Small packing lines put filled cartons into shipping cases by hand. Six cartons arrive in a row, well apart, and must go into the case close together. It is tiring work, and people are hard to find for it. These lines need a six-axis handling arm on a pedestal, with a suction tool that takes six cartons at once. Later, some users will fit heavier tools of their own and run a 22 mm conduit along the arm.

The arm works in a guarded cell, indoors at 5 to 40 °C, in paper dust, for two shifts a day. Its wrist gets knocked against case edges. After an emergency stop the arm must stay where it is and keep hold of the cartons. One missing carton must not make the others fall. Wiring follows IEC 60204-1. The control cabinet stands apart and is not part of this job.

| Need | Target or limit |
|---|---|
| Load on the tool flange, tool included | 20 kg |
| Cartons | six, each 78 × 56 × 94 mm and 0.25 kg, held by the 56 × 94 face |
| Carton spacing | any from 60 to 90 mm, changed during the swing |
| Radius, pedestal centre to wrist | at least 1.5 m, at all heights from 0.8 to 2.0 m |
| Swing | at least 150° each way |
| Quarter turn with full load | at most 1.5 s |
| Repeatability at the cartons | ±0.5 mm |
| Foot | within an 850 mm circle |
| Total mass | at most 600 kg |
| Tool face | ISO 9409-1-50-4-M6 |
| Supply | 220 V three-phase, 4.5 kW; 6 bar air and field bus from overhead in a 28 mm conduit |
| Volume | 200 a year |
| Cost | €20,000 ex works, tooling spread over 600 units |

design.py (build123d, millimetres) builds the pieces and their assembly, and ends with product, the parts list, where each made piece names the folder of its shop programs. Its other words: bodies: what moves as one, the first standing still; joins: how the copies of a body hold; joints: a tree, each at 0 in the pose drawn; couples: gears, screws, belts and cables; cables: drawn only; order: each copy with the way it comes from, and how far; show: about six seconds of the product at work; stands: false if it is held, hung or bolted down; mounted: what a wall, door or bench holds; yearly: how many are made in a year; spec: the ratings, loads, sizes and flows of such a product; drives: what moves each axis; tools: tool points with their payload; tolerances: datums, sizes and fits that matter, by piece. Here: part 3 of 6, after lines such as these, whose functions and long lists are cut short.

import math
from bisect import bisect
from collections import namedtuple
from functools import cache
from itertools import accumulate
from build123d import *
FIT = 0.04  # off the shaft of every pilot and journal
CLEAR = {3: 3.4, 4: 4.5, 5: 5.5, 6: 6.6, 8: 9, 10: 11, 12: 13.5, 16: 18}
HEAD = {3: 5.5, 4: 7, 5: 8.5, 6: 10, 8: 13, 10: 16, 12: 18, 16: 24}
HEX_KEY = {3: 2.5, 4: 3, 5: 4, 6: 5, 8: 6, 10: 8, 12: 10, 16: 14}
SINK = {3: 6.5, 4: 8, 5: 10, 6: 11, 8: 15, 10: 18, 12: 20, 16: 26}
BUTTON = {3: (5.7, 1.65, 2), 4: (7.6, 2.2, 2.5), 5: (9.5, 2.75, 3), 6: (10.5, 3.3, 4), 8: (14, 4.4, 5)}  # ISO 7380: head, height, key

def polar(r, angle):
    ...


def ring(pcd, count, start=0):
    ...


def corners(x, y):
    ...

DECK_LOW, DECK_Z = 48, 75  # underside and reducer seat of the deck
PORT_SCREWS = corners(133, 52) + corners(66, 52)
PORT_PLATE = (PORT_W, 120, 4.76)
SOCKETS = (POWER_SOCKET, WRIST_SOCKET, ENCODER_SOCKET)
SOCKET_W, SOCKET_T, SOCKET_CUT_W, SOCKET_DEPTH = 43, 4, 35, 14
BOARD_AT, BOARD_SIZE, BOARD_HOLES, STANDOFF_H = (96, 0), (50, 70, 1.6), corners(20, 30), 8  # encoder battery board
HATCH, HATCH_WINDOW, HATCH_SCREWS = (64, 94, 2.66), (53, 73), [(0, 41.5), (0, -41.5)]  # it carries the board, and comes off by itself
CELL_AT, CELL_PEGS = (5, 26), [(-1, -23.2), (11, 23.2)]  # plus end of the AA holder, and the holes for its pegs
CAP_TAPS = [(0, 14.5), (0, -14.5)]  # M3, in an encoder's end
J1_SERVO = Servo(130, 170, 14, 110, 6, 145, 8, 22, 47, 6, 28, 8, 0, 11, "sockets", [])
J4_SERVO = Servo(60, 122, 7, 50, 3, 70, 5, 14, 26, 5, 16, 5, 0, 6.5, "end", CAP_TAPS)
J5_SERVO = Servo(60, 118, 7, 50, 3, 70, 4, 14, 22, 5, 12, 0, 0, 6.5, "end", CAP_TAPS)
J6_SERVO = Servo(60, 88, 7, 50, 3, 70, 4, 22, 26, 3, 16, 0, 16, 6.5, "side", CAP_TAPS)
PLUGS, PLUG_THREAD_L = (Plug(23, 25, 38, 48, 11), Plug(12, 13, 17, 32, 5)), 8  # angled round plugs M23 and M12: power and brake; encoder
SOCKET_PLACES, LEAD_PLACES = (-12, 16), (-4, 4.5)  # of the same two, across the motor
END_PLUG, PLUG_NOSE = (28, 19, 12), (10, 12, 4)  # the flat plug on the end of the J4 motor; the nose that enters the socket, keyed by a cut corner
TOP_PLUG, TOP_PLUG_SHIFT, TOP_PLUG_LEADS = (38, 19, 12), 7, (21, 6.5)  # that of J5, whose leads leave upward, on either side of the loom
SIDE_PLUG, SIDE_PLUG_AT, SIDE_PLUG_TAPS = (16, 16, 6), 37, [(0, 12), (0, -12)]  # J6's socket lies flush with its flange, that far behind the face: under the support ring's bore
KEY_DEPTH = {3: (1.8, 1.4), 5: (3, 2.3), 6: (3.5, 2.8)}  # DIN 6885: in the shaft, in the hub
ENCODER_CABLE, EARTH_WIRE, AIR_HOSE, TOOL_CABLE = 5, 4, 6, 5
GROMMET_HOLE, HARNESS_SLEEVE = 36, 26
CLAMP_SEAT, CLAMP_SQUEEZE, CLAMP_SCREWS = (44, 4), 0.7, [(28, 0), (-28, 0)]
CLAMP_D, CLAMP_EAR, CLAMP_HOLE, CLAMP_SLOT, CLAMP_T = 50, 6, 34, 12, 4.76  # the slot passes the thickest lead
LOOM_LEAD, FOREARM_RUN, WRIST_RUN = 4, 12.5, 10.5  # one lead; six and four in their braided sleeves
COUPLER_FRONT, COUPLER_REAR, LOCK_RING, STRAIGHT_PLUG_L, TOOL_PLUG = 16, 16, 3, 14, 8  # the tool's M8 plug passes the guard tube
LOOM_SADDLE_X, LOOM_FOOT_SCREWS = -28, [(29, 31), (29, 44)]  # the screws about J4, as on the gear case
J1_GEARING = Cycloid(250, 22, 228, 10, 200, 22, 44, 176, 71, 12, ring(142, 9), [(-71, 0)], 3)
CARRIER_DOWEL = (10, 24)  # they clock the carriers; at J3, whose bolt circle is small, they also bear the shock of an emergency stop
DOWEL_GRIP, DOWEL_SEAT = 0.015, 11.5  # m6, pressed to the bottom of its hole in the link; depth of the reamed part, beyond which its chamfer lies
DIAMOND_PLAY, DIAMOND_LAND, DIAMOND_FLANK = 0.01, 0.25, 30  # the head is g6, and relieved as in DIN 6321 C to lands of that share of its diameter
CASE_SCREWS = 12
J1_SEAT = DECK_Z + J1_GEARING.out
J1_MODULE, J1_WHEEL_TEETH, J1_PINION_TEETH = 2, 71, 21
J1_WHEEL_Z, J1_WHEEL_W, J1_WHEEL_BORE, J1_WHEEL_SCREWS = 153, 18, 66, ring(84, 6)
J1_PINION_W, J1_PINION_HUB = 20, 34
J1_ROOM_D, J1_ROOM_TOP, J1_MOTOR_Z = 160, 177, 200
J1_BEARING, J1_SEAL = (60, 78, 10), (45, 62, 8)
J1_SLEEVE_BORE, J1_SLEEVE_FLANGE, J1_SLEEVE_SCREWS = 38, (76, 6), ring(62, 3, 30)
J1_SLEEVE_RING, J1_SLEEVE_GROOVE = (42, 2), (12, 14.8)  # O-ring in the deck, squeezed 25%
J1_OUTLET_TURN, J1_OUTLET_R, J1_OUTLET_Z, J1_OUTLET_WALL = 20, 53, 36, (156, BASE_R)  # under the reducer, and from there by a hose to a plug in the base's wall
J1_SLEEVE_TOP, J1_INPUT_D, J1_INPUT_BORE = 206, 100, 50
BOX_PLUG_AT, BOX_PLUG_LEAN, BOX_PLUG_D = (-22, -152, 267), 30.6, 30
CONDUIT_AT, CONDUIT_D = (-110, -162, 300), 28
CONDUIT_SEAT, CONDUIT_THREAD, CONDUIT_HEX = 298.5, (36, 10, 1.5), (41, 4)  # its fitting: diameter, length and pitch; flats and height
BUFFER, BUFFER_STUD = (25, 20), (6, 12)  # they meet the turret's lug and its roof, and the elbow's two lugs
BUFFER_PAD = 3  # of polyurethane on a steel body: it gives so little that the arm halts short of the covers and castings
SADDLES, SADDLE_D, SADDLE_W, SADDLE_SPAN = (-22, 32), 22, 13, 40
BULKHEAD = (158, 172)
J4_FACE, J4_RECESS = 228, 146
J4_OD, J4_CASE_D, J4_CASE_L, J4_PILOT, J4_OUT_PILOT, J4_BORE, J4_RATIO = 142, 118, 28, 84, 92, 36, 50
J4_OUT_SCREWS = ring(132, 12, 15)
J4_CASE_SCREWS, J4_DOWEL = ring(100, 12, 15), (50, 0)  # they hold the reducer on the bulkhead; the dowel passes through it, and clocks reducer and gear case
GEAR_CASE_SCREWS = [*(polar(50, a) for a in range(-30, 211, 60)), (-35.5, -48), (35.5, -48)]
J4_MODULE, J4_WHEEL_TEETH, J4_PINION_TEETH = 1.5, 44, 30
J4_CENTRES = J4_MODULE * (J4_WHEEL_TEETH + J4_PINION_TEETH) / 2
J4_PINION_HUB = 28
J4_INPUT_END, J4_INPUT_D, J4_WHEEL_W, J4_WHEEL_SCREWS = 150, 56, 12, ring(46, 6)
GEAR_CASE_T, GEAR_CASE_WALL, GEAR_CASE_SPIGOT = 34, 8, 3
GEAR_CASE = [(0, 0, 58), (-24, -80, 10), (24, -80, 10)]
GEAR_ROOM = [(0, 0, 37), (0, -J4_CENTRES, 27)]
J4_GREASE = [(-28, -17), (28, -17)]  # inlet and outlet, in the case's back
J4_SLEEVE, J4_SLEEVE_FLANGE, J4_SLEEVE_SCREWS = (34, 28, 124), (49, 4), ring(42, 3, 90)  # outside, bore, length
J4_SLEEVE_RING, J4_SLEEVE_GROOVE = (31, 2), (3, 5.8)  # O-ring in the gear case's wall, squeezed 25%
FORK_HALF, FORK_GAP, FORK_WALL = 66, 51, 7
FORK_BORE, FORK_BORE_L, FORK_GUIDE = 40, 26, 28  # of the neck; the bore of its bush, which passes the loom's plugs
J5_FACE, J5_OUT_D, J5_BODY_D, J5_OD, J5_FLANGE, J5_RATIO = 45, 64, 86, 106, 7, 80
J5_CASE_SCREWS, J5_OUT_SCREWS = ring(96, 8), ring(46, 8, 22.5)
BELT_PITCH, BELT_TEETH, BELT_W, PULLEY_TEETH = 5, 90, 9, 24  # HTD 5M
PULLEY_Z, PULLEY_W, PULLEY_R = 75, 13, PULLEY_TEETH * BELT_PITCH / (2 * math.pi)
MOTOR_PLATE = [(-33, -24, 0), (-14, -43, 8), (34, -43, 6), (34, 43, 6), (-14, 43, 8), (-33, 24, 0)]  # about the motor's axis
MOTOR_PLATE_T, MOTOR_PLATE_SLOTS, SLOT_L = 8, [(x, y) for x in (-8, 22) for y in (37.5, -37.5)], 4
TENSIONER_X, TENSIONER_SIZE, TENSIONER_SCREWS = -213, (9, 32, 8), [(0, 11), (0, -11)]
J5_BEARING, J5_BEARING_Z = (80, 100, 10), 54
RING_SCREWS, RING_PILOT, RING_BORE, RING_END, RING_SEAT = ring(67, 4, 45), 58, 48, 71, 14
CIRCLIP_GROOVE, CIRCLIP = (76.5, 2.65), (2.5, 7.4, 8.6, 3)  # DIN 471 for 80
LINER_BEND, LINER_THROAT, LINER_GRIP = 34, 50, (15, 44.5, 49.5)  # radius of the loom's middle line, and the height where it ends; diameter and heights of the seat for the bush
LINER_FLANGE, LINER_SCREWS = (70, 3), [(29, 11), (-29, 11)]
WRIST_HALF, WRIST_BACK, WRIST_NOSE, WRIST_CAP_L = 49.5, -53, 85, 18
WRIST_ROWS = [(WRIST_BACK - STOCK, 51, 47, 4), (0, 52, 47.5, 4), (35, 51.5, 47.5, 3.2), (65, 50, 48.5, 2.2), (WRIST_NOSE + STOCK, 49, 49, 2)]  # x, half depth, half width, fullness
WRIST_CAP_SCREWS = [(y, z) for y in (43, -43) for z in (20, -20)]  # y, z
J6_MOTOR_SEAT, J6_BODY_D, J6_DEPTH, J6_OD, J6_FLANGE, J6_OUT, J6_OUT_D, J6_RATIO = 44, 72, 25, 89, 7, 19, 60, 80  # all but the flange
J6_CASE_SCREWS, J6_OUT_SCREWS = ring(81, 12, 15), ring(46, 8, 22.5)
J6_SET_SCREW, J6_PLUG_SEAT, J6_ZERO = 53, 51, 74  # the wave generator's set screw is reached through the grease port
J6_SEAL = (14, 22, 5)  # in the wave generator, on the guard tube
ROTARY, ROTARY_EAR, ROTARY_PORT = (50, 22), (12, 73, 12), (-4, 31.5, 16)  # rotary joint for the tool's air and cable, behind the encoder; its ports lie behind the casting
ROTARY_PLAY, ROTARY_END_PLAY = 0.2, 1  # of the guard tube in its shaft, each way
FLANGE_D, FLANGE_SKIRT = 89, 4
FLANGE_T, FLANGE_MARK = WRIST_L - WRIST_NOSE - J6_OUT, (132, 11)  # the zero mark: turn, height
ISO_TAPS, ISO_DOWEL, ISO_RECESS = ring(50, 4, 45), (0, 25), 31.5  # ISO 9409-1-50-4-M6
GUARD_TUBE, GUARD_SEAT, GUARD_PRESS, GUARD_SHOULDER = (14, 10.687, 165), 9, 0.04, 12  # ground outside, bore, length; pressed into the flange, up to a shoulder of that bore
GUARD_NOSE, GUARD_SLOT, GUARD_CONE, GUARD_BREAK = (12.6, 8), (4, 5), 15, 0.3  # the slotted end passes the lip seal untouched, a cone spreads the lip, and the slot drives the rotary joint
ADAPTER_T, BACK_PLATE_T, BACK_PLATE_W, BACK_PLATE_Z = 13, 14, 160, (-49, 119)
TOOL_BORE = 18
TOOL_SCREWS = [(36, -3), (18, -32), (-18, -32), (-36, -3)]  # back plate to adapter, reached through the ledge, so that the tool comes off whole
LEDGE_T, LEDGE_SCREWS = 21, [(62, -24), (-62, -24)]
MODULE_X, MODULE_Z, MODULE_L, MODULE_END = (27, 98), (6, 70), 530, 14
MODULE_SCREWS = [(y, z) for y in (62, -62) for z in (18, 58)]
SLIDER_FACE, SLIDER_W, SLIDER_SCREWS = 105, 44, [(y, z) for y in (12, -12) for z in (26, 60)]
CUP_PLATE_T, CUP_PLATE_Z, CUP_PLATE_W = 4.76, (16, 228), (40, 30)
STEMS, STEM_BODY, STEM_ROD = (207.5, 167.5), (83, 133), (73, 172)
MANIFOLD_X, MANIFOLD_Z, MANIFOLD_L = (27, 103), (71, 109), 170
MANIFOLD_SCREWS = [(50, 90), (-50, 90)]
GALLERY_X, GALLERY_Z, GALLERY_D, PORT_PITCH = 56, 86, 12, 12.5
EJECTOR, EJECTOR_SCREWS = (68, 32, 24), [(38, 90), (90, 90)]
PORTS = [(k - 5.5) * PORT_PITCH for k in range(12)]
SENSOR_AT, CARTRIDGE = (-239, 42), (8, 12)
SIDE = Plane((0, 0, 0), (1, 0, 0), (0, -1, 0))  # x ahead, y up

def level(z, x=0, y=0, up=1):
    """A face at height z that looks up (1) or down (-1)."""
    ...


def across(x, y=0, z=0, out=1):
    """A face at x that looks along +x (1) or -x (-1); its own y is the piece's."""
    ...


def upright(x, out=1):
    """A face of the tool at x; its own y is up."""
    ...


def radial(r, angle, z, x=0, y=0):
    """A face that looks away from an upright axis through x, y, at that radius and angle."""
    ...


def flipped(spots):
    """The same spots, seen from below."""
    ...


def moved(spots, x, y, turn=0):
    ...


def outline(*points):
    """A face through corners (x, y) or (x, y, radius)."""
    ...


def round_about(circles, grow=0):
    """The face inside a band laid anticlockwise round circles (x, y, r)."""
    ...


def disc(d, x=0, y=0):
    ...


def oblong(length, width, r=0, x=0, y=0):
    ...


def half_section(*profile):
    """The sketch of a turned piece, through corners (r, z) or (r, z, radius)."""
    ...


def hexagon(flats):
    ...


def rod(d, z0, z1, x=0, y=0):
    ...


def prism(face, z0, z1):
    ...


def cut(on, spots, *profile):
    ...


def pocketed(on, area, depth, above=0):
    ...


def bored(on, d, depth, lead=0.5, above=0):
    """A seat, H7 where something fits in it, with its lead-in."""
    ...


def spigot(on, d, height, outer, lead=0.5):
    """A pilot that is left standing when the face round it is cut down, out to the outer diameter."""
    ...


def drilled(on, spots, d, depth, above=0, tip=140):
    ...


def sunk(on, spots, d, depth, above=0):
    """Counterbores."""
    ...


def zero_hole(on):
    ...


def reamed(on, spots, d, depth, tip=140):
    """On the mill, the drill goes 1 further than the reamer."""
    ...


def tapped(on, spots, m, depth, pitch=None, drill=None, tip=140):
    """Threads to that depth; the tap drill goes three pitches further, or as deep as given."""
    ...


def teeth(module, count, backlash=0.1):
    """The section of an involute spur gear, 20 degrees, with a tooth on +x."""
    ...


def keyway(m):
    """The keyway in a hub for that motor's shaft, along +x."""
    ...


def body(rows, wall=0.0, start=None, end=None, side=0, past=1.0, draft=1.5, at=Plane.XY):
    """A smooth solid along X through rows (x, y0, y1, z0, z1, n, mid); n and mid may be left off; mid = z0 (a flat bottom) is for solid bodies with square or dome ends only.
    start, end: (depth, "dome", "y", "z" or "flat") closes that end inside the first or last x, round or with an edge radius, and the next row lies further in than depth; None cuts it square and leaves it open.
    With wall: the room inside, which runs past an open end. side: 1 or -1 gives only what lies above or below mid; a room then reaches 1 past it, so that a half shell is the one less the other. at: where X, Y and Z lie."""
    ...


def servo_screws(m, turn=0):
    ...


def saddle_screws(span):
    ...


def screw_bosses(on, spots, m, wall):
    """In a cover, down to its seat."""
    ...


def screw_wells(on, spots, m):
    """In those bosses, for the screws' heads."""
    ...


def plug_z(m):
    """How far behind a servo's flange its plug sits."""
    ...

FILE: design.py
def make_wrist_cap():
    _, y, z, n = WRIST_ROWS[0]
    shell = lambda wall: body([(x, -y, y, -z, z, n, 0) for x in (WRIST_BACK - WRIST_CAP_L, WRIST_BACK - 2, WRIST_BACK)], wall, start=(14, "flat"))
    with BuildPart() as cap:
        add(shell(0))
        add(shell(2.5), mode=Mode.SUBTRACT)
        screws = across(WRIST_BACK, out=-1), [(z, y) for y, z in WRIST_CAP_SCREWS], 3
        add([boss & shell(1.2) for boss in screw_bosses(*screws, 2.2)])
        screw_wells(*screws)
    return cap.part


# ---- J1 gears and sleeve
def make_j1_wheel():
    with BuildPart() as wheel:
        extrude(teeth(J1_MODULE, J1_WHEEL_TEETH), amount=J1_WHEEL_W)
        top = level(J1_WHEEL_W)
        bored(top, J1_WHEEL_BORE, J1_WHEEL_W + 1)
        bored(level(0, up=-1), J1_WHEEL_BORE, 1)
        drilled(top, J1_WHEEL_SCREWS, CLEAR[5], J1_WHEEL_W + 1)
    return wheel.part


def pinion_heights(m, width):
    """From the motor's face: the shaft's shoulder, the start of the teeth, and the end, which stands 1 past the shaft."""
    return m.pilot_h + 0.5, m.shaft_l + 1 - width, m.shaft_l + 1


def make_pinion(m, module, count, width, hub):
    shoulder, start, end = pinion_heights(m, width)
    with BuildPart() as pinion:
        extrude(Pos(0, 0, start) * teeth(module, count), amount=width)
        extrude(Pos(0, 0, shoulder) * disc(hub), amount=start - shoulder)
        bored(level(shoulder, up=-1), m.shaft, end - shoulder + 1)
        extrude(keyway(m), amount=end, mode=Mode.SUBTRACT)
    return pinion.part


def make_j1_pinion():
    return make_pinion(J1_SERVO, J1_MODULE, J1_PINION_TEETH, J1_PINION_W, J1_PINION_HUB)


def j1_sleeve_profile():
    r, top, (flange, t) = (J1_SEAL[0] - FIT) / 2, J1_SLEEVE_TOP - DECK_LOW, J1_SLEEVE_FLANGE
    floor, (low, high), seat = J1_SLEEVE_RING[0] / 2, J1_SLEEVE_GROOVE, CLAMP_SEAT[0] / 2
    return [(J1_SLEEVE_BORE / 2, top), (r - 1, top), (r, top - 3), (r, high), (floor, high), (floor, low), (r, low), (r, 0),
            (flange / 2, 0), (flange / 2, -t), (seat + 0.5, -t), (seat, 0.5 - t), (seat, CLAMP_SEAT[1] - t), (J1_SLEEVE_BORE / 2, CLAMP_SEAT[1] - t)]


def make_j1_sleeve():
    with BuildPart() as sleeve:
        revolve(half_section(*j1_sleeve_profile()))
        under = level(-J1_SLEEVE_FLANGE[1], up=-1)
        drilled(under, flipped(J1_SLEEVE_SCREWS), CLEAR[5], J1_SLEEVE_FLANGE[1] + 1)
        tapped(under, CLAMP_SCREWS, 4, J1_SLEEVE_FLANGE[1] + 2)
    return sleeve.part


def make_connector_plate():
    length, width, t = PORT_PLATE
    with BuildPart() as plate:
        with BuildSketch():
            RectangleRounded(length, width, 6)
            add([oblong(SOCKET_CUT_W, s.cut, 2, *s.at) for s in SOCKETS], mode=Mode.SUBTRACT)
            with Locations(BOARD_AT):
                RectangleRounded(*HATCH_WINDOW, 3, mode=Mode.SUBTRACT)
        extrude(amount=t)
        drilled(level(t), PORT_SCREWS, CLEAR[5], t + 1)
        tapped(level(t), [spot for s in SOCKETS for spot in moved(s.screws, *s.at)] + moved(HATCH_SCREWS, *BOARD_AT), 4, t + 2)
    return plate.part


def make_battery_hatch():
    length, width, t = HATCH
    with BuildPart() as hatch:
        extrude(oblong(length, width, 6), amount=t)
        drilled(level(t), HATCH_SCREWS, CLEAR[4], t + 1)
        drilled(level(t), BOARD_HOLES, 4.2, t + 1)  # for self-clinching standoffs
    return hatch.part

def make_battery_board():
    with BuildPart() as board:
        with BuildSketch():
            RectangleRounded(*BOARD_SIZE[:2], 3)
            with Locations(*BOARD_HOLES):
                Circle(1.6, mode=Mode.SUBTRACT)
            with Locations(*CELL_PEGS):
                Circle(1.3, mode=Mode.SUBTRACT)
        extrude(amount=BOARD_SIZE[2])
    return board.part


# ---- J4 gears and their case
def make_j4_wheel():
    with BuildPart() as wheel:
        extrude(teeth(J4_MODULE, J4_WHEEL_TEETH), amount=J4_WHEEL_W + 2)
        bored(level(J4_WHEEL_W + 2), J4_INPUT_D, 2)
        bored(level(J4_WHEEL_W), J4_BORE, J4_WHEEL_W + 1, 0)
        drilled(level(J4_WHEEL_W), J4_WHEEL_SCREWS, CLEAR[3], J4_WHEEL_W + 1)
    return wheel.part


def make_j4_pinion():
    return make_pinion(J4_SERVO, J4_MODULE, J4_PINION_TEETH, J4_WHEEL_W + 2, J4_PINION_HUB)


def make_gear_case():
    top, seat, back = level(GEAR_CASE_T + GEAR_CASE_SPIGOT), level(GEAR_CASE_T), level(0, up=-1)
    by_pinion = [spot for spot in J4_CASE_SCREWS if spot[1] < -J4_CENTRES / 2]
    with BuildPart() as case:
        extrude(round_about(GEAR_CASE), amount=GEAR_CASE_T + GEAR_CASE_SPIGOT)
        spigot(top, J4_PILOT - 3 * FIT, GEAR_CASE_SPIGOT, 190)
        pocketed(top, round_about(GEAR_ROOM), GEAR_CASE_T + GEAR_CASE_SPIGOT - GEAR_CASE_WALL)
        pocketed(seat, round_about([(x, y, SINK[5] / 2) for x, y in by_pinion]), 5.5)  # room for the heads of the reducer's screws
        sunk(seat, [spot for spot in J4_CASE_SCREWS if spot not in by_pinion], SINK[5], 5.5)
        drilled(seat, GEAR_CASE_SCREWS, CLEAR[5], GEAR_CASE_T + 1)
        reamed(seat, [J4_DOWEL], 5, 9)
        bored(back, J4_SLEEVE[0], GEAR_CASE_WALL + 1, 1)  # leads the sleeve's O-ring in
        tapped(back, flipped(J4_SLEEVE_SCREWS), 3, GEAR_CASE_WALL + 1)
        tapped(back, flipped(LOOM_FOOT_SCREWS), 4, 9)
        motor = level(0, y=-J4_CENTRES, up=-1)
        bored(motor, J4_SERVO.pilot, GEAR_CASE_WALL + 1)
        tapped(motor, servo_screws(J4_SERVO), 5, 11)
        for spot, m, pitch in zip(flipped(J4_GREASE), (6, 10), (None, 1)):
            tapped(back, [spot], m, GEAR_CASE_WALL + 2, pitch)
    return case.part


def j4_sleeve_profile():
    r, bore, length, (flange, t) = (J4_SLEEVE[0] - FIT) / 2, J4_SLEEVE[1] / 2, J4_SLEEVE[2], J4_SLEEVE_FLANGE
    floor, (low, high) = J4_SLEEVE_RING[0] / 2, J4_SLEEVE_GROOVE
    return [(bore, length - 1), (bore + 1, length), (r - 1.3, length), (r, length - 3), (r, high), (floor, high), (floor, low), (r, low), (r, 0),
            (flange / 2, 0), (flange / 2, -t), (bore + 2, -t), (bore, 2 - t)]


def make_j4_sleeve():
    with BuildPart() as sleeve:
        revolve(half_section(*j4_sleeve_profile()))
        drilled(level(-J4_SLEEVE_FLANGE[1], up=-1), flipped(J4_SLEEVE_SCREWS), CLEAR[3], J4_SLEEVE_FLANGE[1] + 1)
    return sleeve.part


# ---- J5 motor plate, tensioner and support ring
def make_motor_plate():
    top = level(MOTOR_PLATE_T)
    with BuildPart() as plate:
        extrude(outline(*MOTOR_PLATE), amount=MOTOR_PLATE_T)
        bored(top, J5_SERVO.pilot, MOTOR_PLATE_T + 1)
        for x, y in MOTOR_PLATE_SLOTS:
            pocketed(top, round_about([(x + s * SLOT_L / 2, y, CLEAR[5] / 2) for s in (1, -1)]), MOTOR_PLATE_T + 1)
        tapped(top, servo_screws(J5_SERVO), 4, MOTOR_PLATE_T + 2)
        tapped(across(MOTOR_PLATE[0][0], 0, MOTOR_PLATE_T / 2, -1), [(0, 0)], 4, 10)
    return plate.part


def make_tension_block():
    length, width, height = TENSIONER_SIZE
    with BuildPart() as block:
        extrude(oblong(length, width, 2), amount=height)
        drilled(level(height), TENSIONER_SCREWS, CLEAR[4], height + 1)
        drilled(across(-length / 2, 0, height / 2, -1), [(0, 0)], CLEAR[4], length + 1)
    return block.part


def support_ring_profile():
    r, pilot, bore = J5_BEARING[0] / 2 - 0.005, (RING_PILOT - FIT) / 2, RING_BORE / 2
    seat, end = J5_BEARING_Z - WRIST_HALF, RING_END - WRIST_HALF
    groove, floor = seat + J5_BEARING[2], CIRCLIP_GROOVE[0] / 2
    return [(bore, end - 2), (bore + 2, end), (r - 0.8, end), (r, end - 0.8), (r, groove + CIRCLIP_GROOVE[1]), (floor, groove + CIRCLIP_GROOVE[1]), (floor, groove), (r, groove), (r, seat),
            (r + 3, seat), (r + 3, 0), (pilot, 0), (pilot, -4.5), (pilot - 0.5, -5), (bore + 1, -5), (bore, -4)]


def make_support_ring():
    end = level(RING_END - WRIST_HALF)
    with BuildPart() as support:
        revolve(half_section(*support_ring_profile()))
        sunk(end, RING_SCREWS, SINK[4], RING_END - WRIST_HALF - RING_SEAT)
        drilled(level(RING_SEAT), RING_SCREWS, CLEAR[4], RING_SEAT + 1)
        tapped(end, [spot for a in (90, -90) for spot in moved(LINER_SCREWS, 0, 0, a)], 3, 6.5)
    return support.part


def make_j5_liner():
    """One of two halves; the ring's bore holds them shut round their bush."""
    throat, wall, (grip, low, high), (flange, t) = WRIST_RUN / 2 + 0.5, RING_BORE / 2 - 0.2, LINER_GRIP, LINER_FLANGE
    middle, crest = [Vector(LINER_BEND, LINER_THROAT) + polar(LINER_BEND - throat, a) for a in (145, 110)]
    with BuildPart() as liner:
        with BuildSketch(Plane.YZ):
            with BuildLine():
                ThreePointArc((throat, LINER_THROAT), middle, crest)
                Polyline(crest, (crest.X + 1, crest.Y - 0.5), (crest.X + 1, RING_END + t), (flange / 2, RING_END + t), (flange / 2, RING_END), (wall, RING_END), (wall, low + 0.5), (wall - 2, low - 1.5),
                         (throat, low - 1.5), (throat, low), (grip / 2, low), (grip / 2, high), (throat, high), (throat, LINER_THROAT))
            make_face()
        revolve()
        split(bisect_by=Plane.ZX.offset(0.1))
        drilled(level(RING_END + t), LINER_SCREWS, CLEAR[3], t + 1)
    return liner.part


# ---- Tool flange
def flange_profile():
    r, seat, bore, tube, recess = FLANGE_D / 2, J6_OUT_D / 2, GUARD_SHOULDER / 2, GUARD_TUBE[0] / 2, ISO_RECESS / 2
    return [(bore, FLANGE_T - 6), (recess, FLANGE_T - 6), (recess, FLANGE_T - 0.5), (recess + 0.5, FLANGE_T), (r - 1, FLANGE_T), (r, FLANGE_T - 1), (r, -FLANGE_SKIRT),
            (seat + 0.5, -FLANGE_SKIRT), (seat, 0.5 - FLANGE_SKIRT), (seat, 0), (tube + 0.5, 0), (tube, 0.5), (tube, GUARD_SEAT), (bore, GUARD_SEAT)]


def make_tool_flange():
    face = level(FLANGE_T)
    with BuildPart() as flange:
        revolve(half_section(*flange_profile()))
        sunk(face, J6_OUT_SCREWS, SINK[4], 5)
        drilled(face.offset(-5), J6_OUT_SCREWS, CLEAR[4], FLANGE_T - 4)
        tapped(face, ISO_TAPS, 6, 12, drill=14)  # ISO 9409-1-50-4-M6
        reamed(face, [ISO_DOWEL], 6, 7)
        zero_hole(radial(FLANGE_D / 2, *FLANGE_MARK))
    return flange.part


def guard_tube_profile():
    """From the slotted end along the outside, and back through the bore."""
    (d, inside, length), (nose, nose_l), edge = GUARD_TUBE, GUARD_NOSE, GUARD_BREAK
    r, seat, bore = (d - FIT) / 2, (d + GUARD_PRESS) / 2, inside / 2
    cone = (r - nose / 2) / math.tan(math.radians(GUARD_CONE))
    return [(nose / 2 - edge, 0), (nose / 2, 1), (nose / 2, nose_l), (r, nose_l + cone), (r, length - GUARD_SEAT), (seat, length - GUARD_SEAT), (seat, length - 1), (seat - edge, length),
            (bore + edge, length), (bore, length - edge), (bore, edge), (bore + edge, 0)]


def make_guard_tube():
    width, depth = GUARD_SLOT
    with BuildPart() as tube:
        revolve(half_section(*guard_tube_profile()))
        pocketed(level(0, up=-1), round_about([(side * GUARD_TUBE[0] / 2, 0, width / 2) for side in (1, -1)]), depth)
    return tube.part


# ---- Suction tool; its plates lie flat, their y is the tool's z
def adapter_profile():
    r, pilot, bore = FLANGE_D / 2, (ISO_RECESS - FIT) / 2, TOOL_BORE / 2
    return [(bore, ADAPTER_T + 3), (pilot - 0.5, ADAPTER_T + 3), (pilot, ADAPTER_T + 2.5), (pilot, ADAPTER_T), (r, ADAPTER_T), (r, 0), (pilot, 0), (pilot, -3.5), (pilot - 0.5, -4), (bore, -4)]


def make_tool_adapter():
    with BuildPart() as adapter:
        revolve(half_section(*adapter_profile()))
        sunk(level(ADAPTER_T), ISO_TAPS, SINK[6], ADAPTER_T / 2)
        drilled(level(ADAPTER_T / 2), ISO_TAPS, CLEAR[6], ADAPTER_T / 2 + 1)
        tapped(level(ADAPTER_T), TOOL_SCREWS, 6, ADAPTER_T + 2)
        reamed(level(ADAPTER_T), [ISO_DOWEL], 6, ADAPTER_T + 1)
    return adapter.part


def standing(width, z, r):
    return oblong(width, z[1] - z[0], r, y=(z[0] + z[1]) / 2)


def make_back_plate():
    front, rear = level(BACK_PLATE_T), level(0, up=-1)
    with BuildPart() as plate:
        extrude(standing(BACK_PLATE_W, BACK_PLATE_Z, 6), amount=BACK_PLATE_T)
        drilled(front, TOOL_SCREWS, CLEAR[6], BACK_PLATE_T + 1)
        tapped(front, LEDGE_SCREWS, 6, BACK_PLATE_T + 2)
        bored(rear, ISO_RECESS, 3.5)
        bored(rear.offset(-3.5), TOOL_BORE, BACK_PLATE_T - 2.5, 0)
        reamed(rear, flipped([ISO_DOWEL]), 6, 9)
        sunk(rear, flipped(MODULE_SCREWS + MANIFOLD_SCREWS), SINK[6], 7)
        drilled(rear.offset(-7), flipped(MODULE_SCREWS + MANIFOLD_SCREWS), CLEAR[6], BACK_PLATE_T - 6)
    return plate.part


def ledge_outline():
    half, notch, low, top = BACK_PLATE_W / 2, TOOL_BORE / 2 + 2, BACK_PLATE_Z[0], MODULE_Z[0]
    return outline((-half, top), (-half, low, 6), (half, low, 6), (half, top), (notch, top), (notch, -notch, 8), (-notch, -notch, 8), (-notch, top))


def make_ledge():
    """The module stands on it; hose and cable come through its notch."""
    with BuildPart() as ledge:
        extrude(ledge_outline(), amount=LEDGE_T)
        sunk(level(LEDGE_T), LEDGE_SCREWS, SINK[6], 7)
        drilled(level(LEDGE_T - 7), LEDGE_SCREWS, CLEAR[6], LEDGE_T - 6)
        drilled(level(LEDGE_T), TOOL_SCREWS, SINK[6], LEDGE_T + 1)
    return ledge.part


def block(x, y, z, r=0):
    """A box between pairs of sizes, with the edges along y rounded."""
    return SIDE.location * prism(oblong(x[1] - x[0], z[1] - z[0], r, (x[0] + x[1]) / 2, (z[0] + z[1]) / 2), -y[1], -y[0])


def far_end(y):
    """A face that looks along +y; spots on it are (x, -z)."""
    return Plane((0, y, 0), (1, 0, 0), (0, 1, 0))


def make_manifold():
    end, top = far_end(MANIFOLD_L / 2), level(MANIFOLD_Z[1])
    with BuildPart() as manifold:
        extrude(Pos(sum(MANIFOLD_X) / 2, 0, MANIFOLD_Z[0]) * oblong(MANIFOLD_X[1] - MANIFOLD_X[0], MANIFOLD_L), amount=MANIFOLD_Z[1] - MANIFOLD_Z[0])
        drilled(end, [(GALLERY_X, -GALLERY_Z)], GALLERY_D, 105, tip=118)
        drilled(end.offset(-105), [(GALLERY_X, -GALLERY_Z)], GALLERY_D - 3, MANIFOLD_L - 117, tip=118)
        tapped(end, flipped(EJECTOR_SCREWS), 4, 13)
        reamed(top, [(GALLERY_X, y) for y in PORTS], *CARTRIDGE)
        drilled(top.offset(-CARTRIDGE[1] - 1), [(GALLERY_X, y) for y in PORTS], 3, MANIFOLD_Z[1] - CARTRIDGE[1] - GALLERY_Z)
        tapped(upright(MANIFOLD_X[0], -1), MANIFOLD_SCREWS, 6, 15)
    return manifold.part


def cup_plate_outline():
    (low, top), (foot, neck) = CUP_PLATE_Z, CUP_PLATE_W
    side = [(foot / 2, low, 3), (foot / 2, MODULE_Z[1], 20), (neck / 2, MANIFOLD_Z[1], 20), (neck / 2, top, 8)]
    return outline(*side, *[(-x, y, r) for x, y, r in side[::-1]])


def make_cup_plate():
    with BuildPart() as plate:
        extrude(cup_plate_outline(), amount=CUP_PLATE_T)
        drilled(level(CUP_PLATE_T), SLIDER_SCREWS, CLEAR[5], CUP_PLATE_T + 1)
        tapped(level(CUP_PLATE_T), [(0, z) for z in STEMS], 10, CUP_PLATE_T + 2, 1)
    return plate.part


# ---- Bought: screws, pins, keys, seals, bearings
@cache
def make_cap_screw(m, length):
    r, head = m / 2, HEAD[m] / 2
    with BuildPart() as screw:
        revolve(half_section((0, -length), (r - 0.5, -length), (r, 0.5 - length), (r, 0), (head, 0), (head, 0.9 * m), (head - 0.09 * m, m), (0, m)))
        pocketed(level(m), hexagon(HEX_KEY[m]), 0.55 * m)
    return screw.part


@cache
def make_button_screw(m, length):
    r, (head, height, key) = m / 2, BUTTON[m]
    with BuildPart() as screw:
        revolve(half_section((0, -length), (r - 0.5, -length), (r, 0.5 - length), (r, 0), (head / 2, 0), (head / 2, 0.15 * height), (0.4 * head, 0.7 * height, 0.3 * m), (0.22 * head, height), (0, height)))
        pocketed(level(height), hexagon(key), 0.6 * height)
    return screw.part


def make_set_screw():
    with BuildPart() as screw:
        revolve(half_section((0, -6), (1.55, -6), (2, -5.5), (2, 0), (0, 0)))
        pocketed(level(0), hexagon(2), 2.3)
    return screw.part


def make_dowel(d, length):
    with BuildPart() as pin:
        revolve(half_section((0, 0), (0.4 * d, 0), (d / 2, 0.1 * d), (d / 2, length - 0.1 * d), (0.4 * d, length), (0, length)))
    return pin.part


def make_diamond_pin(d, length, head_l, grip):
    """Its head begins at z = 0, and has its lands on the y axis; the shank is that much over size."""
    land = DIAMOND_LAND * d / 2
    head, shank, waist = (d - DIAMOND_PLAY) / 2, (d + grip) / 2, land + d / 2 * math.tan(math.radians(DIAMOND_FLANK))
    with BuildPart() as pin:
        revolve(half_section((0, 0), (0.45 * d, 0), (head, 0.2 * d), (head, head_l), (shank, head_l), (shank, length - 0.1 * d), (0.4 * d, length), (0, length)))
        for side in (1, -1):
            extrude(outline(*[(side * x, y) for x, y in ((land, d / 2), (waist, 0), (land, -d / 2), (d, -d / 2), (d, d / 2))]), amount=head_l, mode=Mode.SUBTRACT)
    return pin.part


def make_bush(bore, d, length):
    """A washer, a standoff or a sleeve."""
    with BuildPart() as bush:
        with BuildSketch():
            Circle(d / 2)
            Circle(bore / 2, mode=Mode.SUBTRACT)
        extrude(amount=length)
    return bush.part


def key_seat(m):
    """The floor of the keyway in a motor's shaft."""
    return Plane((m.shaft / 2 - KEY_DEPTH[m.key][0], 0, m.shaft_l - 2 - m.key_l / 2), (0, 0, 1), (1, 0, 0))


def make_key(m):
    with BuildPart() as key:
        with BuildSketch():
            SlotOverall(m.key_l, m.key)
        extrude(amount=m.key)
    return key.part


def ring_groove(g):
    """Bore of the O-ring on a reducer's spigot, and where it lies."""
    return g.spigot - 2 * g.cord + 1, -3 * g.cord


def make_o_ring(bore, cord):
    with BuildPart() as o_ring:
        Torus((bore + cord) / 2, cord / 2)
    return o_ring.part


def make_shaft_seal(d, od, w):
    """The oil side is up."""
    case = [(0.93, 0), (1, 0.1), (1, 0.9), (0.93, 1), (0.76, 1), (0.72, 0.95), (0.72, 0.28)]
    lip = [(0.3, 0.28), (0.25, 0.42), (0.4, 0.6), (0.4, 0.76), (0.3, 0.95), (0.23, 0.95), (-0.03, 0.72), (0.205, 0.28), (0.22, 0)]
    with BuildPart() as seal:
        revolve(half_section(*[(d / 2 + a * (od - d) / 2, b * w) for a, b in case], *[(d / 2 + a * w, b * w) for a, b in lip]))
    return seal.part


def make_bearing_ring(size, outer):
    d, od, w = size
    pitch, ball = (d + od) / 4, (od - d) / 4
    inside, outside = (pitch + 0.3 * ball, od / 2) if outer else (d / 2, pitch - 0.3 * ball)
    with BuildPart() as race:
        with BuildSketch(Plane.XZ):
            with Locations(((inside + outside) / 2, w / 2)):
                Rectangle(outside - inside, w)
            chamfer(vertices(), 0.04 * w)
            with Locations((pitch, w / 2)):
                Circle(0.51 * ball, mode=Mode.SUBTRACT)
        revolve()
    return race.part


def make_bearing_balls(size):
    d, od, w = size
    pitch, ball = (d + od) / 4, (od - d) / 4
    with BuildPart() as balls:
        revolve(half_section(*[(pitch + x, w / 2 + 0.2 * ball + y) for x, y in corners(0.17 * ball, 0.4 * ball)]))  # cage
        with Locations((0, 0, w / 2)), PolarLocations(pitch, round(3.6 * pitch / ball)):
            Sphere(ball / 2)
    return balls.part


def make_circlip(groove, t, back, lug, hole):
    """DIN 471."""
    r, gap = groove / 2, 0.12 * groove
    eye = gap / 2 + hole
    with BuildPart() as clip:
        with BuildSketch():
            with Locations((0, 0.2 * back)):
                Circle(r + 0.8 * back)
            with Locations((0, -r)):
                Rectangle(gap + 4 * hole, 2 * lug)
            Circle(r + lug, mode=Mode.INTERSECT)
            Circle(r, mode=Mode.SUBTRACT)
            with Locations((0, -r)):
                Rectangle(gap, 3 * lug, mode=Mode.SUBTRACT)
            with Locations(*[(x, -math.sqrt((r + lug / 2) ** 2 - eye ** 2)) for x in (eye, -eye)]):
                Circle(hole / 2, mode=Mode.SUBTRACT)
        extrude(amount=t)
    return clip.part


def make_grease_nipple():
    with BuildPart() as nipple:
        revolve(half_section((1.25, -5.5), (2.4, -5.5), (3, -4.9), (3, 3), (2.45, 4.4), (2.45, 5.8), (3.25, 6.8), (3.25, 7.9), (1.6, 10.5), (0, 10.5), (0, 3), (1.25, 3)))
        extrude(hexagon(7) - disc(5), amount=3)
    return nipple.part


def make_grease_plug():
    with BuildPart() as plug:
        revolve(half_section((0, -8), (4.3, -8), (5, -7.3), (5, -1.5), (4.2, -1.5), (4.2, 0), (7, 0), (7, 2.5), (6.5, 3), (0, 3)))
        pocketed(level(3), hexagon(5), 5)
    return plug.part


def make_port_plug():
    """Its taper thread seals without a seat."""
    with BuildPart() as plug:
        revolve(half_section((0, -8.5), (4.3, -8.5), (5, -7.8), (5, -0.5), (0, -0.5)))
        pocketed(level(-0.5), hexagon(5), 4)
    return plug.part


def make_grommet(inside):
    """Slit along one side, so that it closes round the harness."""
    bore, (seat, depth), inner, outer = inside / 2, CLAMP_SEAT, GROMMET_HOLE / 2 - 1, CLAMP_HOLE / 2 - 0.3
    with BuildPart() as grommet:
        revolve(half_section((bore, -14, 1), (inner, -14), (inner, -depth), (seat / 2, -depth), (seat / 2, CLAMP_SQUEEZE), (outer, CLAMP_SQUEEZE), (outer, CLAMP_T + 0.5), (bore, CLAMP_T + 0.5, 1)))
    return grommet.part


def make_fork_grommet():
    """A lip on either side of the neck holds it; the loom slides and twists in it."""
    r, bore, far = FORK_BORE / 2, FORK_GUIDE / 2, -FORK_BORE_L - 1
    with BuildPart() as grommet:
        revolve(half_section((bore, far - 5, 2), (r - 1, far - 5), (r + 2, far - 1), (r + 2, far), (r + 0.2, far), (r + 0.2, 0), (r + 4, 0), (r + 4, 3, 1.5), (bore, 3, 2)))
    return grommet.part


def make_conduit_gland():
    """The conduit latches in its bore, against a shoulder."""
    (m, length, _), (flats, height) = CONDUIT_THREAD, CONDUIT_HEX
    with BuildPart() as gland:
        extrude(hexagon(flats), amount=height)
        extrude(disc(m), amount=-length)
        bored(level(height), CONDUIT_D + 0.4, height + length - 2)
        bored(level(-length, up=-1), CONDUIT_D - 4, 2)
    return gland.part


def make_hose_fitting(angled):
    """M10 x 1 taper, for 8 mm hose, which leaves upward or along +x."""
    way = across(0, 0, DECK_LOW - J1_OUTLET_Z).location if angled else Location()
    with BuildPart() as fitting:
        extrude(hexagon(12), amount=6)
        add([rod(10, -7, 0), rod(12, 6, 18), way * rod(12, 0, 22)])
        add([rod(6, -7, DECK_LOW - J1_OUTLET_Z), way * rod(6, 0, 10), way * rod(8.2, 10, 22)], mode=Mode.SUBTRACT)
    return fitting.part


def make_buffer():
    (d, height), (m, stud) = BUFFER, BUFFER_STUD
    with BuildPart() as buffer:
        revolve(half_section((0, -stud), (m / 2, -stud), (m / 2, 0), (d / 2, 0), (d / 2, height - BUFFER_PAD), (0, height - BUFFER_PAD)))
    return buffer.part


def make_buffer_pad():
    d, height = BUFFER
    with BuildPart() as pad:
        revolve(half_section((0, height - BUFFER_PAD), (d / 2, height - BUFFER_PAD), (d / 2, height, 2), (0, height)))
    return pad.part


def make_earth_lug():
    """A crimp ring for M6; the wire leaves along +x."""
    barrel = across(0, 0, 3.5).location
    with BuildPart() as lug:
        extrude(disc(12) + oblong(7, 4, x=3.5), amount=1)
        add([prism(oblong(7, 4, x=9), 0.6, 1.6), barrel * rod(5.8, 11, 22)])
        add([rod(6.4, 0, 1), barrel * rod(EARTH_WIRE + 0.2, 14, 22)], mode=Mode.SUBTRACT)
    return lug.part


def make_box_plug():
    r = BOX_PLUG_D / 2
    with BuildPart() as plug:
        revolve(half_section((r - 2, -9), (r - 0.5, -9), (r + 0.2, -7), (r + 0.2, 0), (r + 6, 0), (r + 6, 3, 1), (r - 2, 3), (r - 2, 1.5), (0, 1.5), (0, 0), (r - 2, 0)))
    return plug.part


def make_saddle(d, span):
    """A two-hole clamp for a conduit that runs along x."""
    r, end = d / 2, span / 2 + 6
    with BuildPart() as saddle:
        with BuildSketch(Plane.YZ):
            add(outline((-end, 0), (end, 0), (end, 3), (r + 3, 3, 1), (r + 3, d + 3, r + 2.9), (-r - 3, d + 3, r + 2.9), (-r - 3, 3, 1), (-end, 3)))
            add(outline((-r, -1), (r, -1), (r, d, r - 0.1), (-r, d, r - 0.1)), mode=Mode.SUBTRACT)
        extrude(amount=SADDLE_W / 2, both=True)
        drilled(level(3), saddle_screws(span), CLEAR[5], 4)
    return saddle.part


def make_socket(s):
    """A bulkhead housing with its insert, coding pins and locking pegs."""
    with BuildPart() as socket:
        extrude(oblong(SOCKET_W, s.flange, 4), amount=SOCKET_T)
        extrude(oblong(SOCKET_W, s.body, 5), amount=29)
        extrude(oblong(SOCKET_CUT_W - 1, s.cut - 1, 3), amount=-SOCKET_DEPTH)
        add([across(0, side * (s.body / 2 - 14.5), 20).location * rod(6, -SOCKET_W / 2 - 3, SOCKET_W / 2 + 3) for side in (1, -1)])
        pocketed(level(29), oblong(SOCKET_W - 8, s.body - 8, 3), 12)
        if s.female:
            add(prism(oblong(SOCKET_W - 15, s.body - 26, 2), 17, 28))
            sunk(level(28), s.places, s.contact, 9)
        else:
            add([rod(s.contact, 17, 26, x, y) for x, y in s.places] + [rod(4, 17, 29, x, y) for x, y in s.coding])
        drilled(level(SOCKET_T), s.screws, CLEAR[4], SOCKET_T + 1)
    return socket.part


def side_by_side(leads):
    """Where those leads lie, across a plug."""
    return [((k - (len(leads) - 1) / 2) * (d + 0.6), 0) for k, d in enumerate(leads)]


def lead_holes(on, leads):
    for spot, d in zip(side_by_side(leads), leads):
        sunk(on, [spot], d + 0.2, 6)


def make_coupler(c, air=False):
    """A round socket, or a push-in union; its collar lies under the bracket, at z = 0."""
    r = c.thread / 2
    with BuildPart() as coupler:
        revolve(half_section((0, -COUPLER_REAR), (r, -COUPLER_REAR), (r, -3), (r + 2, -3), (r + 2, 0), (r, 0), (r, COUPLER_FRONT), (0, COUPLER_FRONT)))
        lead_holes(level(-COUPLER_REAR, up=-1), c.cables)
        if air:
            lead_holes(level(COUPLER_FRONT), [LOOM_LEAD])
            add(rod(2.5, -COUPLER_REAR, COUPLER_FRONT), mode=Mode.SUBTRACT)
    return coupler.part


def make_lock_ring(c):
    return make_bush(c.thread, c.thread + 6, LOCK_RING)


def make_straight_plug(thread, leads):
    """Keyed, with its coupling nut; it sits on its socket's end."""
    r = thread / 2
    with BuildPart() as plug:
        revolve(half_section((r, -PLUG_THREAD_L), (r + 1, -PLUG_THREAD_L), (r + 1, 3), (r, 4), (r, STRAIGHT_PLUG_L, 1), (0, STRAIGHT_PLUG_L), (0, 0), (r, 0)))
        lead_holes(level(STRAIGHT_PLUG_L), leads * [LOOM_LEAD])
    return plug.part


# ---- Bought: servo motors; the flange's face is z = 0, the shaft points up, the plug along +x
def servo_heights(m):
    """Behind the flange: where the rotor's room begins, and where the stator and the brake end."""
    return -m.flange - 6, -round(0.58 * m.length), -round(0.8 * m.length)


def servo_body(m):
    return outline(*[(*p, 3) for p in ring((m.side - 2) / math.cos(math.pi / 8), 8, 22.5)])


def plug_r(m):
    return m.side / 2 + 14


def outlets(m):
    """The round sockets of a large motor: for power and brake, and for the encoder."""
    return [across(plug_r(m), y, -plug_z(m)) for y in SOCKET_PLACES]


def plug_nose(play=0):
    (x, y), cut_off = [size / 2 + play for size in PLUG_NOSE[:2]], 3
    return outline((x, y - cut_off), (x - cut_off, y), (-x, y), (-x, -y), (x, -y))


def side_socket(m):
    return across(m.side / 2, 0, -SIDE_PLUG_AT)


def stator_taps(m):
    return [(side_socket(m), SIDE_PLUG_TAPS, 3, 4, None, 4.5)] if m.outlet == "side" else []


def socket_threads(m):
    return [(on, [(0, 0)], plug.thread, PLUG_THREAD_L, 1) for on, plug in zip(outlets(m), PLUGS) if m.outlet == "sockets"]


def encoder_taps(m):
    return [(level(-m.length, up=-1), m.cap_taps, 3, 5.5, None, 5.8)] if m.cap_taps else []


def make_stator(m):
    front, back, _ = servo_heights(m)
    with BuildPart() as stator:
        with BuildSketch():
            Rectangle(m.side, m.side)
            Circle(m.pcd / 2 + CLEAR[m.screw] / 2 + (4.5 if m.side > 60 else 2.5), mode=Mode.INTERSECT)
        extrude(amount=-m.flange)
        extrude(servo_body(m), amount=back)
        revolve(half_section((0, 0), (m.pilot / 2 - FIT / 2, 0), (m.pilot / 2 - FIT / 2, m.pilot_h - 0.5), (m.pilot / 2 - 0.5, m.pilot_h), (0, m.pilot_h)))
        cut(Plane.XY, [(0, 0)], (0, m.pilot_h), (m.shaft / 2 + 1.5 + FIT, m.pilot_h), (m.shaft / 2 + 1.5 + FIT, front), (0.3 * m.side + 0.5, front), (0.3 * m.side + 0.5, back), (0, back))
        drilled(level(0), servo_screws(m), CLEAR[m.screw], m.flange)
        for taps in stator_taps(m):
            add(side_socket(m).location * prism(oblong(SIDE_PLUG[0], 2 * SIDE_PLUG[1], 2), -8, 0))
            pocketed(side_socket(m), plug_nose(0.1), PLUG_NOSE[2] + 0.5)
            tapped(*taps)
    return stator.part


def rotor_taps(m):
    return [(level(m.shaft_l), [(0, 0)], m.end_tap, 2.5 * m.end_tap)] if m.end_tap else []


def make_rotor(m):
    (front, back, brake), r, bore = servo_heights(m), (m.shaft - FIT) / 2, m.bore / 2
    lining, code = (back + brake) / 2, brake - 6
    with BuildPart() as rotor:
        revolve(half_section((bore, m.shaft_l), (r - 0.5, m.shaft_l), (r, m.shaft_l - 0.5), (r, m.pilot_h + 0.5), (r + 1.5, m.pilot_h + 0.5), (r + 1.5, front - 0.1), (0.3 * m.side, front - 0.1), (0.3 * m.side, back + 0.1),
                             (r, back + 0.1), (r, lining + 2), (0.36 * m.side, lining + 2), (0.36 * m.side, lining - 2), (r, lining - 2),  # brake disc
                             (r, code), (0.27 * m.side, code), (0.27 * m.side, code - 1.5), (r, code - 1.5), (r, code - 4), (bore, code - 4)))  # code disc
        add(key_seat(m).location * make_key(m), mode=Mode.SUBTRACT)
        for taps in rotor_taps(m):
            tapped(*taps)
    return rotor.part


def make_brake(m):
    _, back, brake = servo_heights(m)
    lining, root = (back + brake) / 2, m.side / 2 - 2 - plug_r(m)
    with BuildPart() as housing:
        extrude(Pos(0, 0, back) * servo_body(m), amount=brake - back)
        if m.outlet == "sockets":
            for on, plug in zip(outlets(m), PLUGS):
                add([on.location * rod(plug.thread, root, 0), on.location * rod(plug.thread + 3, root, -PLUG_THREAD_L - 1)])
        add([rod(m.shaft + FIT, back, brake), rod(0.72 * m.side + 2, lining - 2.3, lining + 2.3)], mode=Mode.SUBTRACT)
    return housing.part


def make_encoder(m):
    *_, brake = servo_heights(m)
    r, bore = 0.35 * m.side, max(m.bore - 1, 0) / 2  # a hollow motor's cap steadies the guard tube, clear of the rotor
    with BuildPart() as encoder:
        revolve(half_section((r, brake), (r, -m.length, 4), (bore, -m.length), (bore, brake - 11), (r - 3, brake - 11), (r - 3, brake)))
        for taps in encoder_taps(m):
            tapped(*taps)
        if m.outlet == "end":
            pocketed(level(-m.length, up=-1), plug_nose(0.1), PLUG_NOSE[2] + 0.5)
    return encoder.part


def make_round_plug(p):
    """Angled and keyed, with its coupling nut; the cable leaves along +x."""
    way = across(0, 0, p.axis).location
    with BuildPart() as plug:
        revolve(half_section((p.thread / 2, -PLUG_THREAD_L), (p.d / 2 + 1, -PLUG_THREAD_L), (p.d / 2 + 1, 7), (p.d / 2, 7), (p.d / 2, p.axis + p.d / 2, 3), (0, p.axis + p.d / 2), (0, 0), (p.thread / 2, 0)))
        add([way * rod(p.d - 2, 0, p.reach - 8), way * prism(hexagon(p.d - 4), p.reach - 8, p.reach)])
        sunk(across(p.reach, 0, p.axis), [(0, 0)], p.cable + 0.4, 10)
    return plug.part


def end_plug_face():
    return across(END_PLUG[0] / 2, 0, END_PLUG[2] / 2)


def make_flat_plug(size, screws, ear, shift=0):
    """For power, brake and encoder."""
    length, width, height = size
    with BuildPart() as plug:
        extrude(oblong(length, width, 1, shift), amount=height)
        extrude(round_about([(x, y, 3.5) for x, y in screws]), amount=ear)
        extrude(plug_nose(), amount=-PLUG_NOSE[2])
        drilled(level(ear), screws, CLEAR[3], ear + 1)
    return plug.part


def make_end_plug():
    """The two cables leave along +x."""
    with BuildPart() as plug:
        add(make_flat_plug(END_PLUG, CAP_TAPS, 4))
        for y, d in zip(LEAD_PLACES, (J4_SERVO.cable, ENCODER_CABLE)):
            sunk(end_plug_face(), [(0, y)], d + 0.4, 6)
    return plug.part


def top_plug_outlet(side):
    return level(TOP_PLUG[2], TOP_PLUG_LEADS[0], side * TOP_PLUG_LEADS[1])


def make_top_plug():
    with BuildPart() as plug:
        add(make_flat_plug(TOP_PLUG, CAP_TAPS, 4, TOP_PLUG_SHIFT))
        for side in (1, -1):
            lead_holes(top_plug_outlet(side), [LOOM_LEAD])
    return plug.part


def make_side_plug():
    """The two leads leave upward, next to the axis of J5."""
    with BuildPart() as plug:
        add(make_flat_plug(SIDE_PLUG, SIDE_PLUG_TAPS, 2.5))
        pocketed(level(SIDE_PLUG[2], J6_MOTOR_SEAT - SIDE_PLUG_AT - LOOM_LEAD / 2), oblong(LOOM_LEAD + 0.6, 2 * LOOM_LEAD + 0.6, LOOM_LEAD / 2), 4)
    return plug.part

def rotary_port(side):
    """For the hose (1), and the end of the cable's socket (-1)."""
    x, y, z = ROTARY_PORT
    return across(x + (PLUG_THREAD_L + 1) * (side < 0), side * y, z)


def make_rotary_body():
    """z = 0 lies on the encoder; hose and cable come to its two ears along -x."""
    (d, length), (height, span, t) = ROTARY, ROTARY_EAR
    with BuildPart() as housing:
        extrude(disc(d), amount=length)
        add(prism(oblong(height, span, 1, ROTARY_PORT[0] - height / 2), length - t, length))
        add(rotary_port(-1).location * rod(TOOL_PLUG, -PLUG_THREAD_L - 1, 0))
        cut(Plane.XY, [(0, 0)], (0, 0), (9 + FIT, 0), (9 + FIT, 4 - FIT), (10.7, 4 - FIT), (10.7, length - 3), (0, length - 3))
        sunk(level(length), CAP_TAPS, SINK[3], 6)
        drilled(level(length - 6), CAP_TAPS, CLEAR[3], length - 5)
        lead_holes(rotary_port(1), [LOOM_LEAD])
    return housing.part


def make_rotary_shaft():
    """It slips over the guard tube's end, and two dogs enter the slot. Its own hose and cable leave between them."""
    bore, floor, top = GUARD_NOSE[0] / 2 + ROTARY_PLAY, GUARD_NOSE[1] + ROTARY_END_PLAY, ROTARY[1] - 3 - FIT
    dogs = oblong(2 * bore + 1, GUARD_SLOT[0] - 2 * ROTARY_PLAY) - disc(GUARD_TUBE[1] - 1)
    with BuildPart() as shaft:
        revolve(half_section((bore + 1, 1), (9, 1), (9, 4), (10.5, 4), (10.5, top), (0, top), (0, floor), (bore, floor), (bore, 2)))
        add([prism(dog, floor - GUARD_SLOT[1], floor) for dog in dogs.faces()])
    return shaft.part


# ---- Bought: reducers; z = 0 is the case's seat
def make_cycloid_case(g):
    r, spigot_r, (floor, at) = g.carrier / 2, (g.spigot - FIT) / 2, ring_groove(g)
    groove = [(spigot_r, at - 0.7 * g.cord), (floor / 2, at - 0.7 * g.cord), (floor / 2, at + 0.7 * g.cord), (spigot_r, at + 0.7 * g.cord)]
    with BuildPart() as case:
        revolve(half_section((r + FIT, -g.rear), (spigot_r - 1, -g.rear), (spigot_r, 1 - g.rear), *groove, (spigot_r, 0), (g.od / 2, 0), (g.od / 2, g.flange), (spigot_r, g.flange), (spigot_r, g.out - 6),
                             (r + FIT, g.out - 6), (r + FIT, g.flange + FIT), (r + 4.2, g.flange + FIT), (r + 4.2, -14 - FIT), (r + FIT, -14 - FIT)))
        drilled(level(g.flange), ring(g.pcd, CASE_SCREWS, 15), CLEAR[g.screw], g.flange + 1)
    return case.part


def carrier_taps(g):
    return [(level(g.out), g.bolts, g.bolt, 2 * g.bolt + 3)]


def make_cycloid_carrier(g):
    r = (g.carrier - FIT) / 2
    with BuildPart() as carrier:
        revolve(half_section((g.bore / 2, 0.5 - g.rear), (r, 0.5 - g.rear), (r, -14), (r + 4, -14), (r + 4, g.flange), (r, g.flange), (r, g.out - 1), (r - 1, g.out), (g.bore / 2, g.out)))
        tapped(*carrier_taps(g)[0])
        sunk(level(g.out), g.dowels, CARRIER_DOWEL[0] + 2 * DOWEL_GRIP, CARRIER_DOWEL[1] / 2 + 0.2)
    return carrier.part


def make_input_gear(m, hub, end):
    """Of J2 and J3, on the motor's shaft; the seal runs on its hub."""
    shoulder, floor, r = m.pilot_h + 0.5, m.shaft_l + 0.5, hub / 2
    with BuildPart() as gear:
        revolve(half_section((m.shaft / 2, shoulder), (r - 1, shoulder), (r, shoulder + 2), (r, floor + 8), (r - 6, floor + 12), (r - 6, end - 14), (r - 1, end - 14), (r - 1, end), (CLEAR[m.end_tap] / 2, end), (CLEAR[m.end_tap] / 2, floor), (m.shaft / 2, floor)))
        extrude(keyway(m), amount=floor, mode=Mode.SUBTRACT)
    return gear.part


def j1_input_taps():
    return [(level(0), J1_WHEEL_SCREWS, 5, 9, None, 9.5)]


def make_j1_input():
    """The hollow centre gear; z = 0 is the wheel's seat."""
    r, wheel, neck, low, flange = J1_GEARING.bore / 2 - 1, (J1_WHEEL_BORE - FIT) / 2, J1_BEARING[0] / 2, DECK_Z + 10 - J1_WHEEL_Z, J1_SEAT + J1_GEARING.rear + 1 - J1_WHEEL_Z
    shoulder = J1_ROOM_TOP - J1_WHEEL_Z
    top = shoulder + J1_BEARING[2]
    with BuildPart() as gear:
        revolve(half_section((J1_INPUT_BORE / 2, low), (r, low), (r, flange), (J1_INPUT_D / 2, flange), (J1_INPUT_D / 2, 0), (wheel, 0), (wheel, shoulder - 1), (wheel - 1, shoulder), (neck, shoulder), (neck, top - 1), (neck - 1, top), (J1_INPUT_BORE / 2, top)))
        tapped(*j1_input_taps()[0])
    return gear.part


def j4_case_taps():
    return [(level(0, up=-1), flipped(J4_CASE_SCREWS), 5, 14)]


def make_j4_case():
    pilot = (J4_PILOT - FIT) / 2
    with BuildPart() as case:
        revolve(half_section((22 + FIT, -7), (pilot - 0.5, -7), (pilot, -6.5), (pilot, 0), (J4_CASE_D / 2, 0), (J4_CASE_D / 2, J4_CASE_L), (38 + FIT, J4_CASE_L), (38 + FIT, 22 + FIT), (42.2, 22 + FIT), (42.2, 8 - FIT), (22 + FIT, 8 - FIT)))
        tapped(*j4_case_taps()[0])
        sunk(level(0, up=-1), flipped([J4_DOWEL]), 5 + 2 * DOWEL_GRIP, 9)
    return case.part


def make_j4_output():
    face, pilot = J4_FACE - BULKHEAD[1], (J4_OUT_PILOT - FIT) / 2
    with BuildPart() as output:
        revolve(half_section((26.2, 8), (42, 8), (42, 22), (38, 22), (38, J4_CASE_L + 1), (J4_OD / 2, J4_CASE_L + 1), (J4_OD / 2, face), (pilot, face), (pilot, face + 3.5), (pilot - 0.5, face + 4), (22 + FIT, face + 4), (22 + FIT, 20 + FIT), (26.2, 20 + FIT)))
        drilled(level(face), J4_OUT_SCREWS, CLEAR[5], face - J4_CASE_L)
    return output.part


def j4_input_taps():
    return [(level(J4_INPUT_END - BULKHEAD[1], up=-1), J4_WHEEL_SCREWS, 3, 10)]


def make_j4_input():
    end, r, top = J4_INPUT_END - BULKHEAD[1], (J4_INPUT_D - FIT) / 2, J4_FACE - BULKHEAD[1] + 4
    with BuildPart() as shaft:
        revolve(half_section((J4_BORE / 2, end), (r - 0.5, end), (r, end + 0.5), (r, -8), (22, -8), (22, 8), (26, 8), (26, 20), (22, 20), (22, top), (J4_BORE / 2, top)))
        tapped(*j4_input_taps()[0])
    return shaft.part


def make_wave_case(od, flange, body, depth, out, bore, screws, m, way):
    """A closed strain wave unit of the wrist: its output leaves the flange's side (1) or the body's (-1)."""
    r = (body - FIT) / 2
    mouth = [(out / 2 + 5, flange), (out / 2 + 5, flange + 7), (out / 2 + FIT, flange + 7), (out / 2 + FIT, 4 + FIT), (out / 2 + 3.2, 4 + FIT), (out / 2 + 3.2, -8 - FIT), (bore + FIT, -8 - FIT), (bore + FIT, -depth)] if way > 0 else \
        [(bore + FIT, flange), (bore + FIT, FIT), (out / 2 + 3.2, FIT), (out / 2 + 3.2, -9 - FIT), (out / 2 + FIT, -9 - FIT), (out / 2 + FIT, -depth)]
    with BuildPart() as case:
        revolve(half_section((r - 0.5, -depth), (r, 0.5 - depth), (r, 0), (od / 2, 0), (od / 2, flange), *mouth))
        drilled(level(flange), screws, CLEAR[m], flange + 1)
    return case.part


def make_j5_case():
    return make_wave_case(J5_OD, J5_FLANGE, J5_BODY_D, FORK_HALF - FORK_GAP, J5_OUT_D, J5_SERVO.shaft / 2, J5_CASE_SCREWS, 4, -1)


def j5_output_taps():
    return [(level(J5_FACE - FORK_HALF, up=-1), J5_OUT_SCREWS, 5, 11)]


def make_j5_output():
    r, face = (J5_OUT_D - FIT) / 2, J5_FACE - FORK_HALF
    with BuildPart() as output:
        revolve(half_section((0, face), (r - 0.5, face), (r, face + 0.5), (r, -9), (r + 3, -9), (r + 3, 0), (16.2, 0), (16.2, -12 - FIT), (0, -12 - FIT)))
        tapped(*j5_output_taps()[0])
    return output.part


def make_j5_input():
    r, end = (J5_SERVO.shaft - FIT) / 2, J5_SERVO.shaft_l
    with BuildPart() as shaft:
        revolve(half_section((0, -12), (16, -12), (16, 0), (r, 0), (r, end - 0.5), (r - 0.5, end), (0, end)))
        add(key_seat(J5_SERVO).location * make_key(J5_SERVO), mode=Mode.SUBTRACT)
    return shaft.part


def make_j6_case():
    return make_wave_case(J6_OD, J6_FLANGE, J6_BODY_D, J6_DEPTH, J6_OUT_D, 17, J6_CASE_SCREWS, 3, 1)


def j6_output_taps():
    return [(level(J6_OUT), J6_OUT_SCREWS, 4, 11)]


def make_j6_output():
    r = (J6_OUT_D - FIT) / 2
    with BuildPart() as output:
        revolve(half_section((8, -2), (21.2, -2), (21.2, -8), (r + 3, -8), (r + 3, 4), (r, 4), (r, J6_OUT - 0.5), (r - 0.5, J6_OUT), (8, J6_OUT)))
        tapped(*j6_output_taps()[0])
    return output.part


def j6_set_screw_seat():
    return radial((J6_SERVO.shaft - FIT) / 2 + 6, 90, J6_SET_SCREW - J6_MOTOR_SEAT)


def j6_input_taps():
    return [(j6_set_screw_seat().offset(0.5), [(0, 0)], 4, 7.5, None, 8)]


def make_j6_input():
    """The wave generator; z = 0 is the motor's face."""
    seat, shoulder = WRIST_NOSE - J6_MOTOR_SEAT, J6_SERVO.pilot_h + 0.5
    with BuildPart() as generator:
        revolve(half_section((J6_SERVO.shaft / 2, shoulder), (17, shoulder), (17, seat - 8), (21, seat - 8), (21, seat - 2.5), (8, seat - 2.5), (8, J6_SERVO.shaft_l + 1), (J6_SERVO.shaft / 2, J6_SERVO.shaft_l + 1)))
        extrude(keyway(J6_SERVO), amount=J6_SERVO.shaft_l + 1, mode=Mode.SUBTRACT)
        bored(level(seat - 2.5), J6_SEAL[1], J6_SEAL[2], 0)
        tapped(*j6_input_taps()[0])
    return generator.part


# ---- Bought: belt and pulleys
def set_screw_seat():
    way = (*polar(1, 90 + 180 / PULLEY_TEETH), 0)
    return Plane((0, 0, PULLEY_W / 2), (0, 0, 1), way).offset((J5_SERVO.shaft - FIT) / 2 + 6)


def pulley_taps():
    return [(set_screw_seat().offset(8.5), [(0, 0)], 4, 15, None, 15.5)]
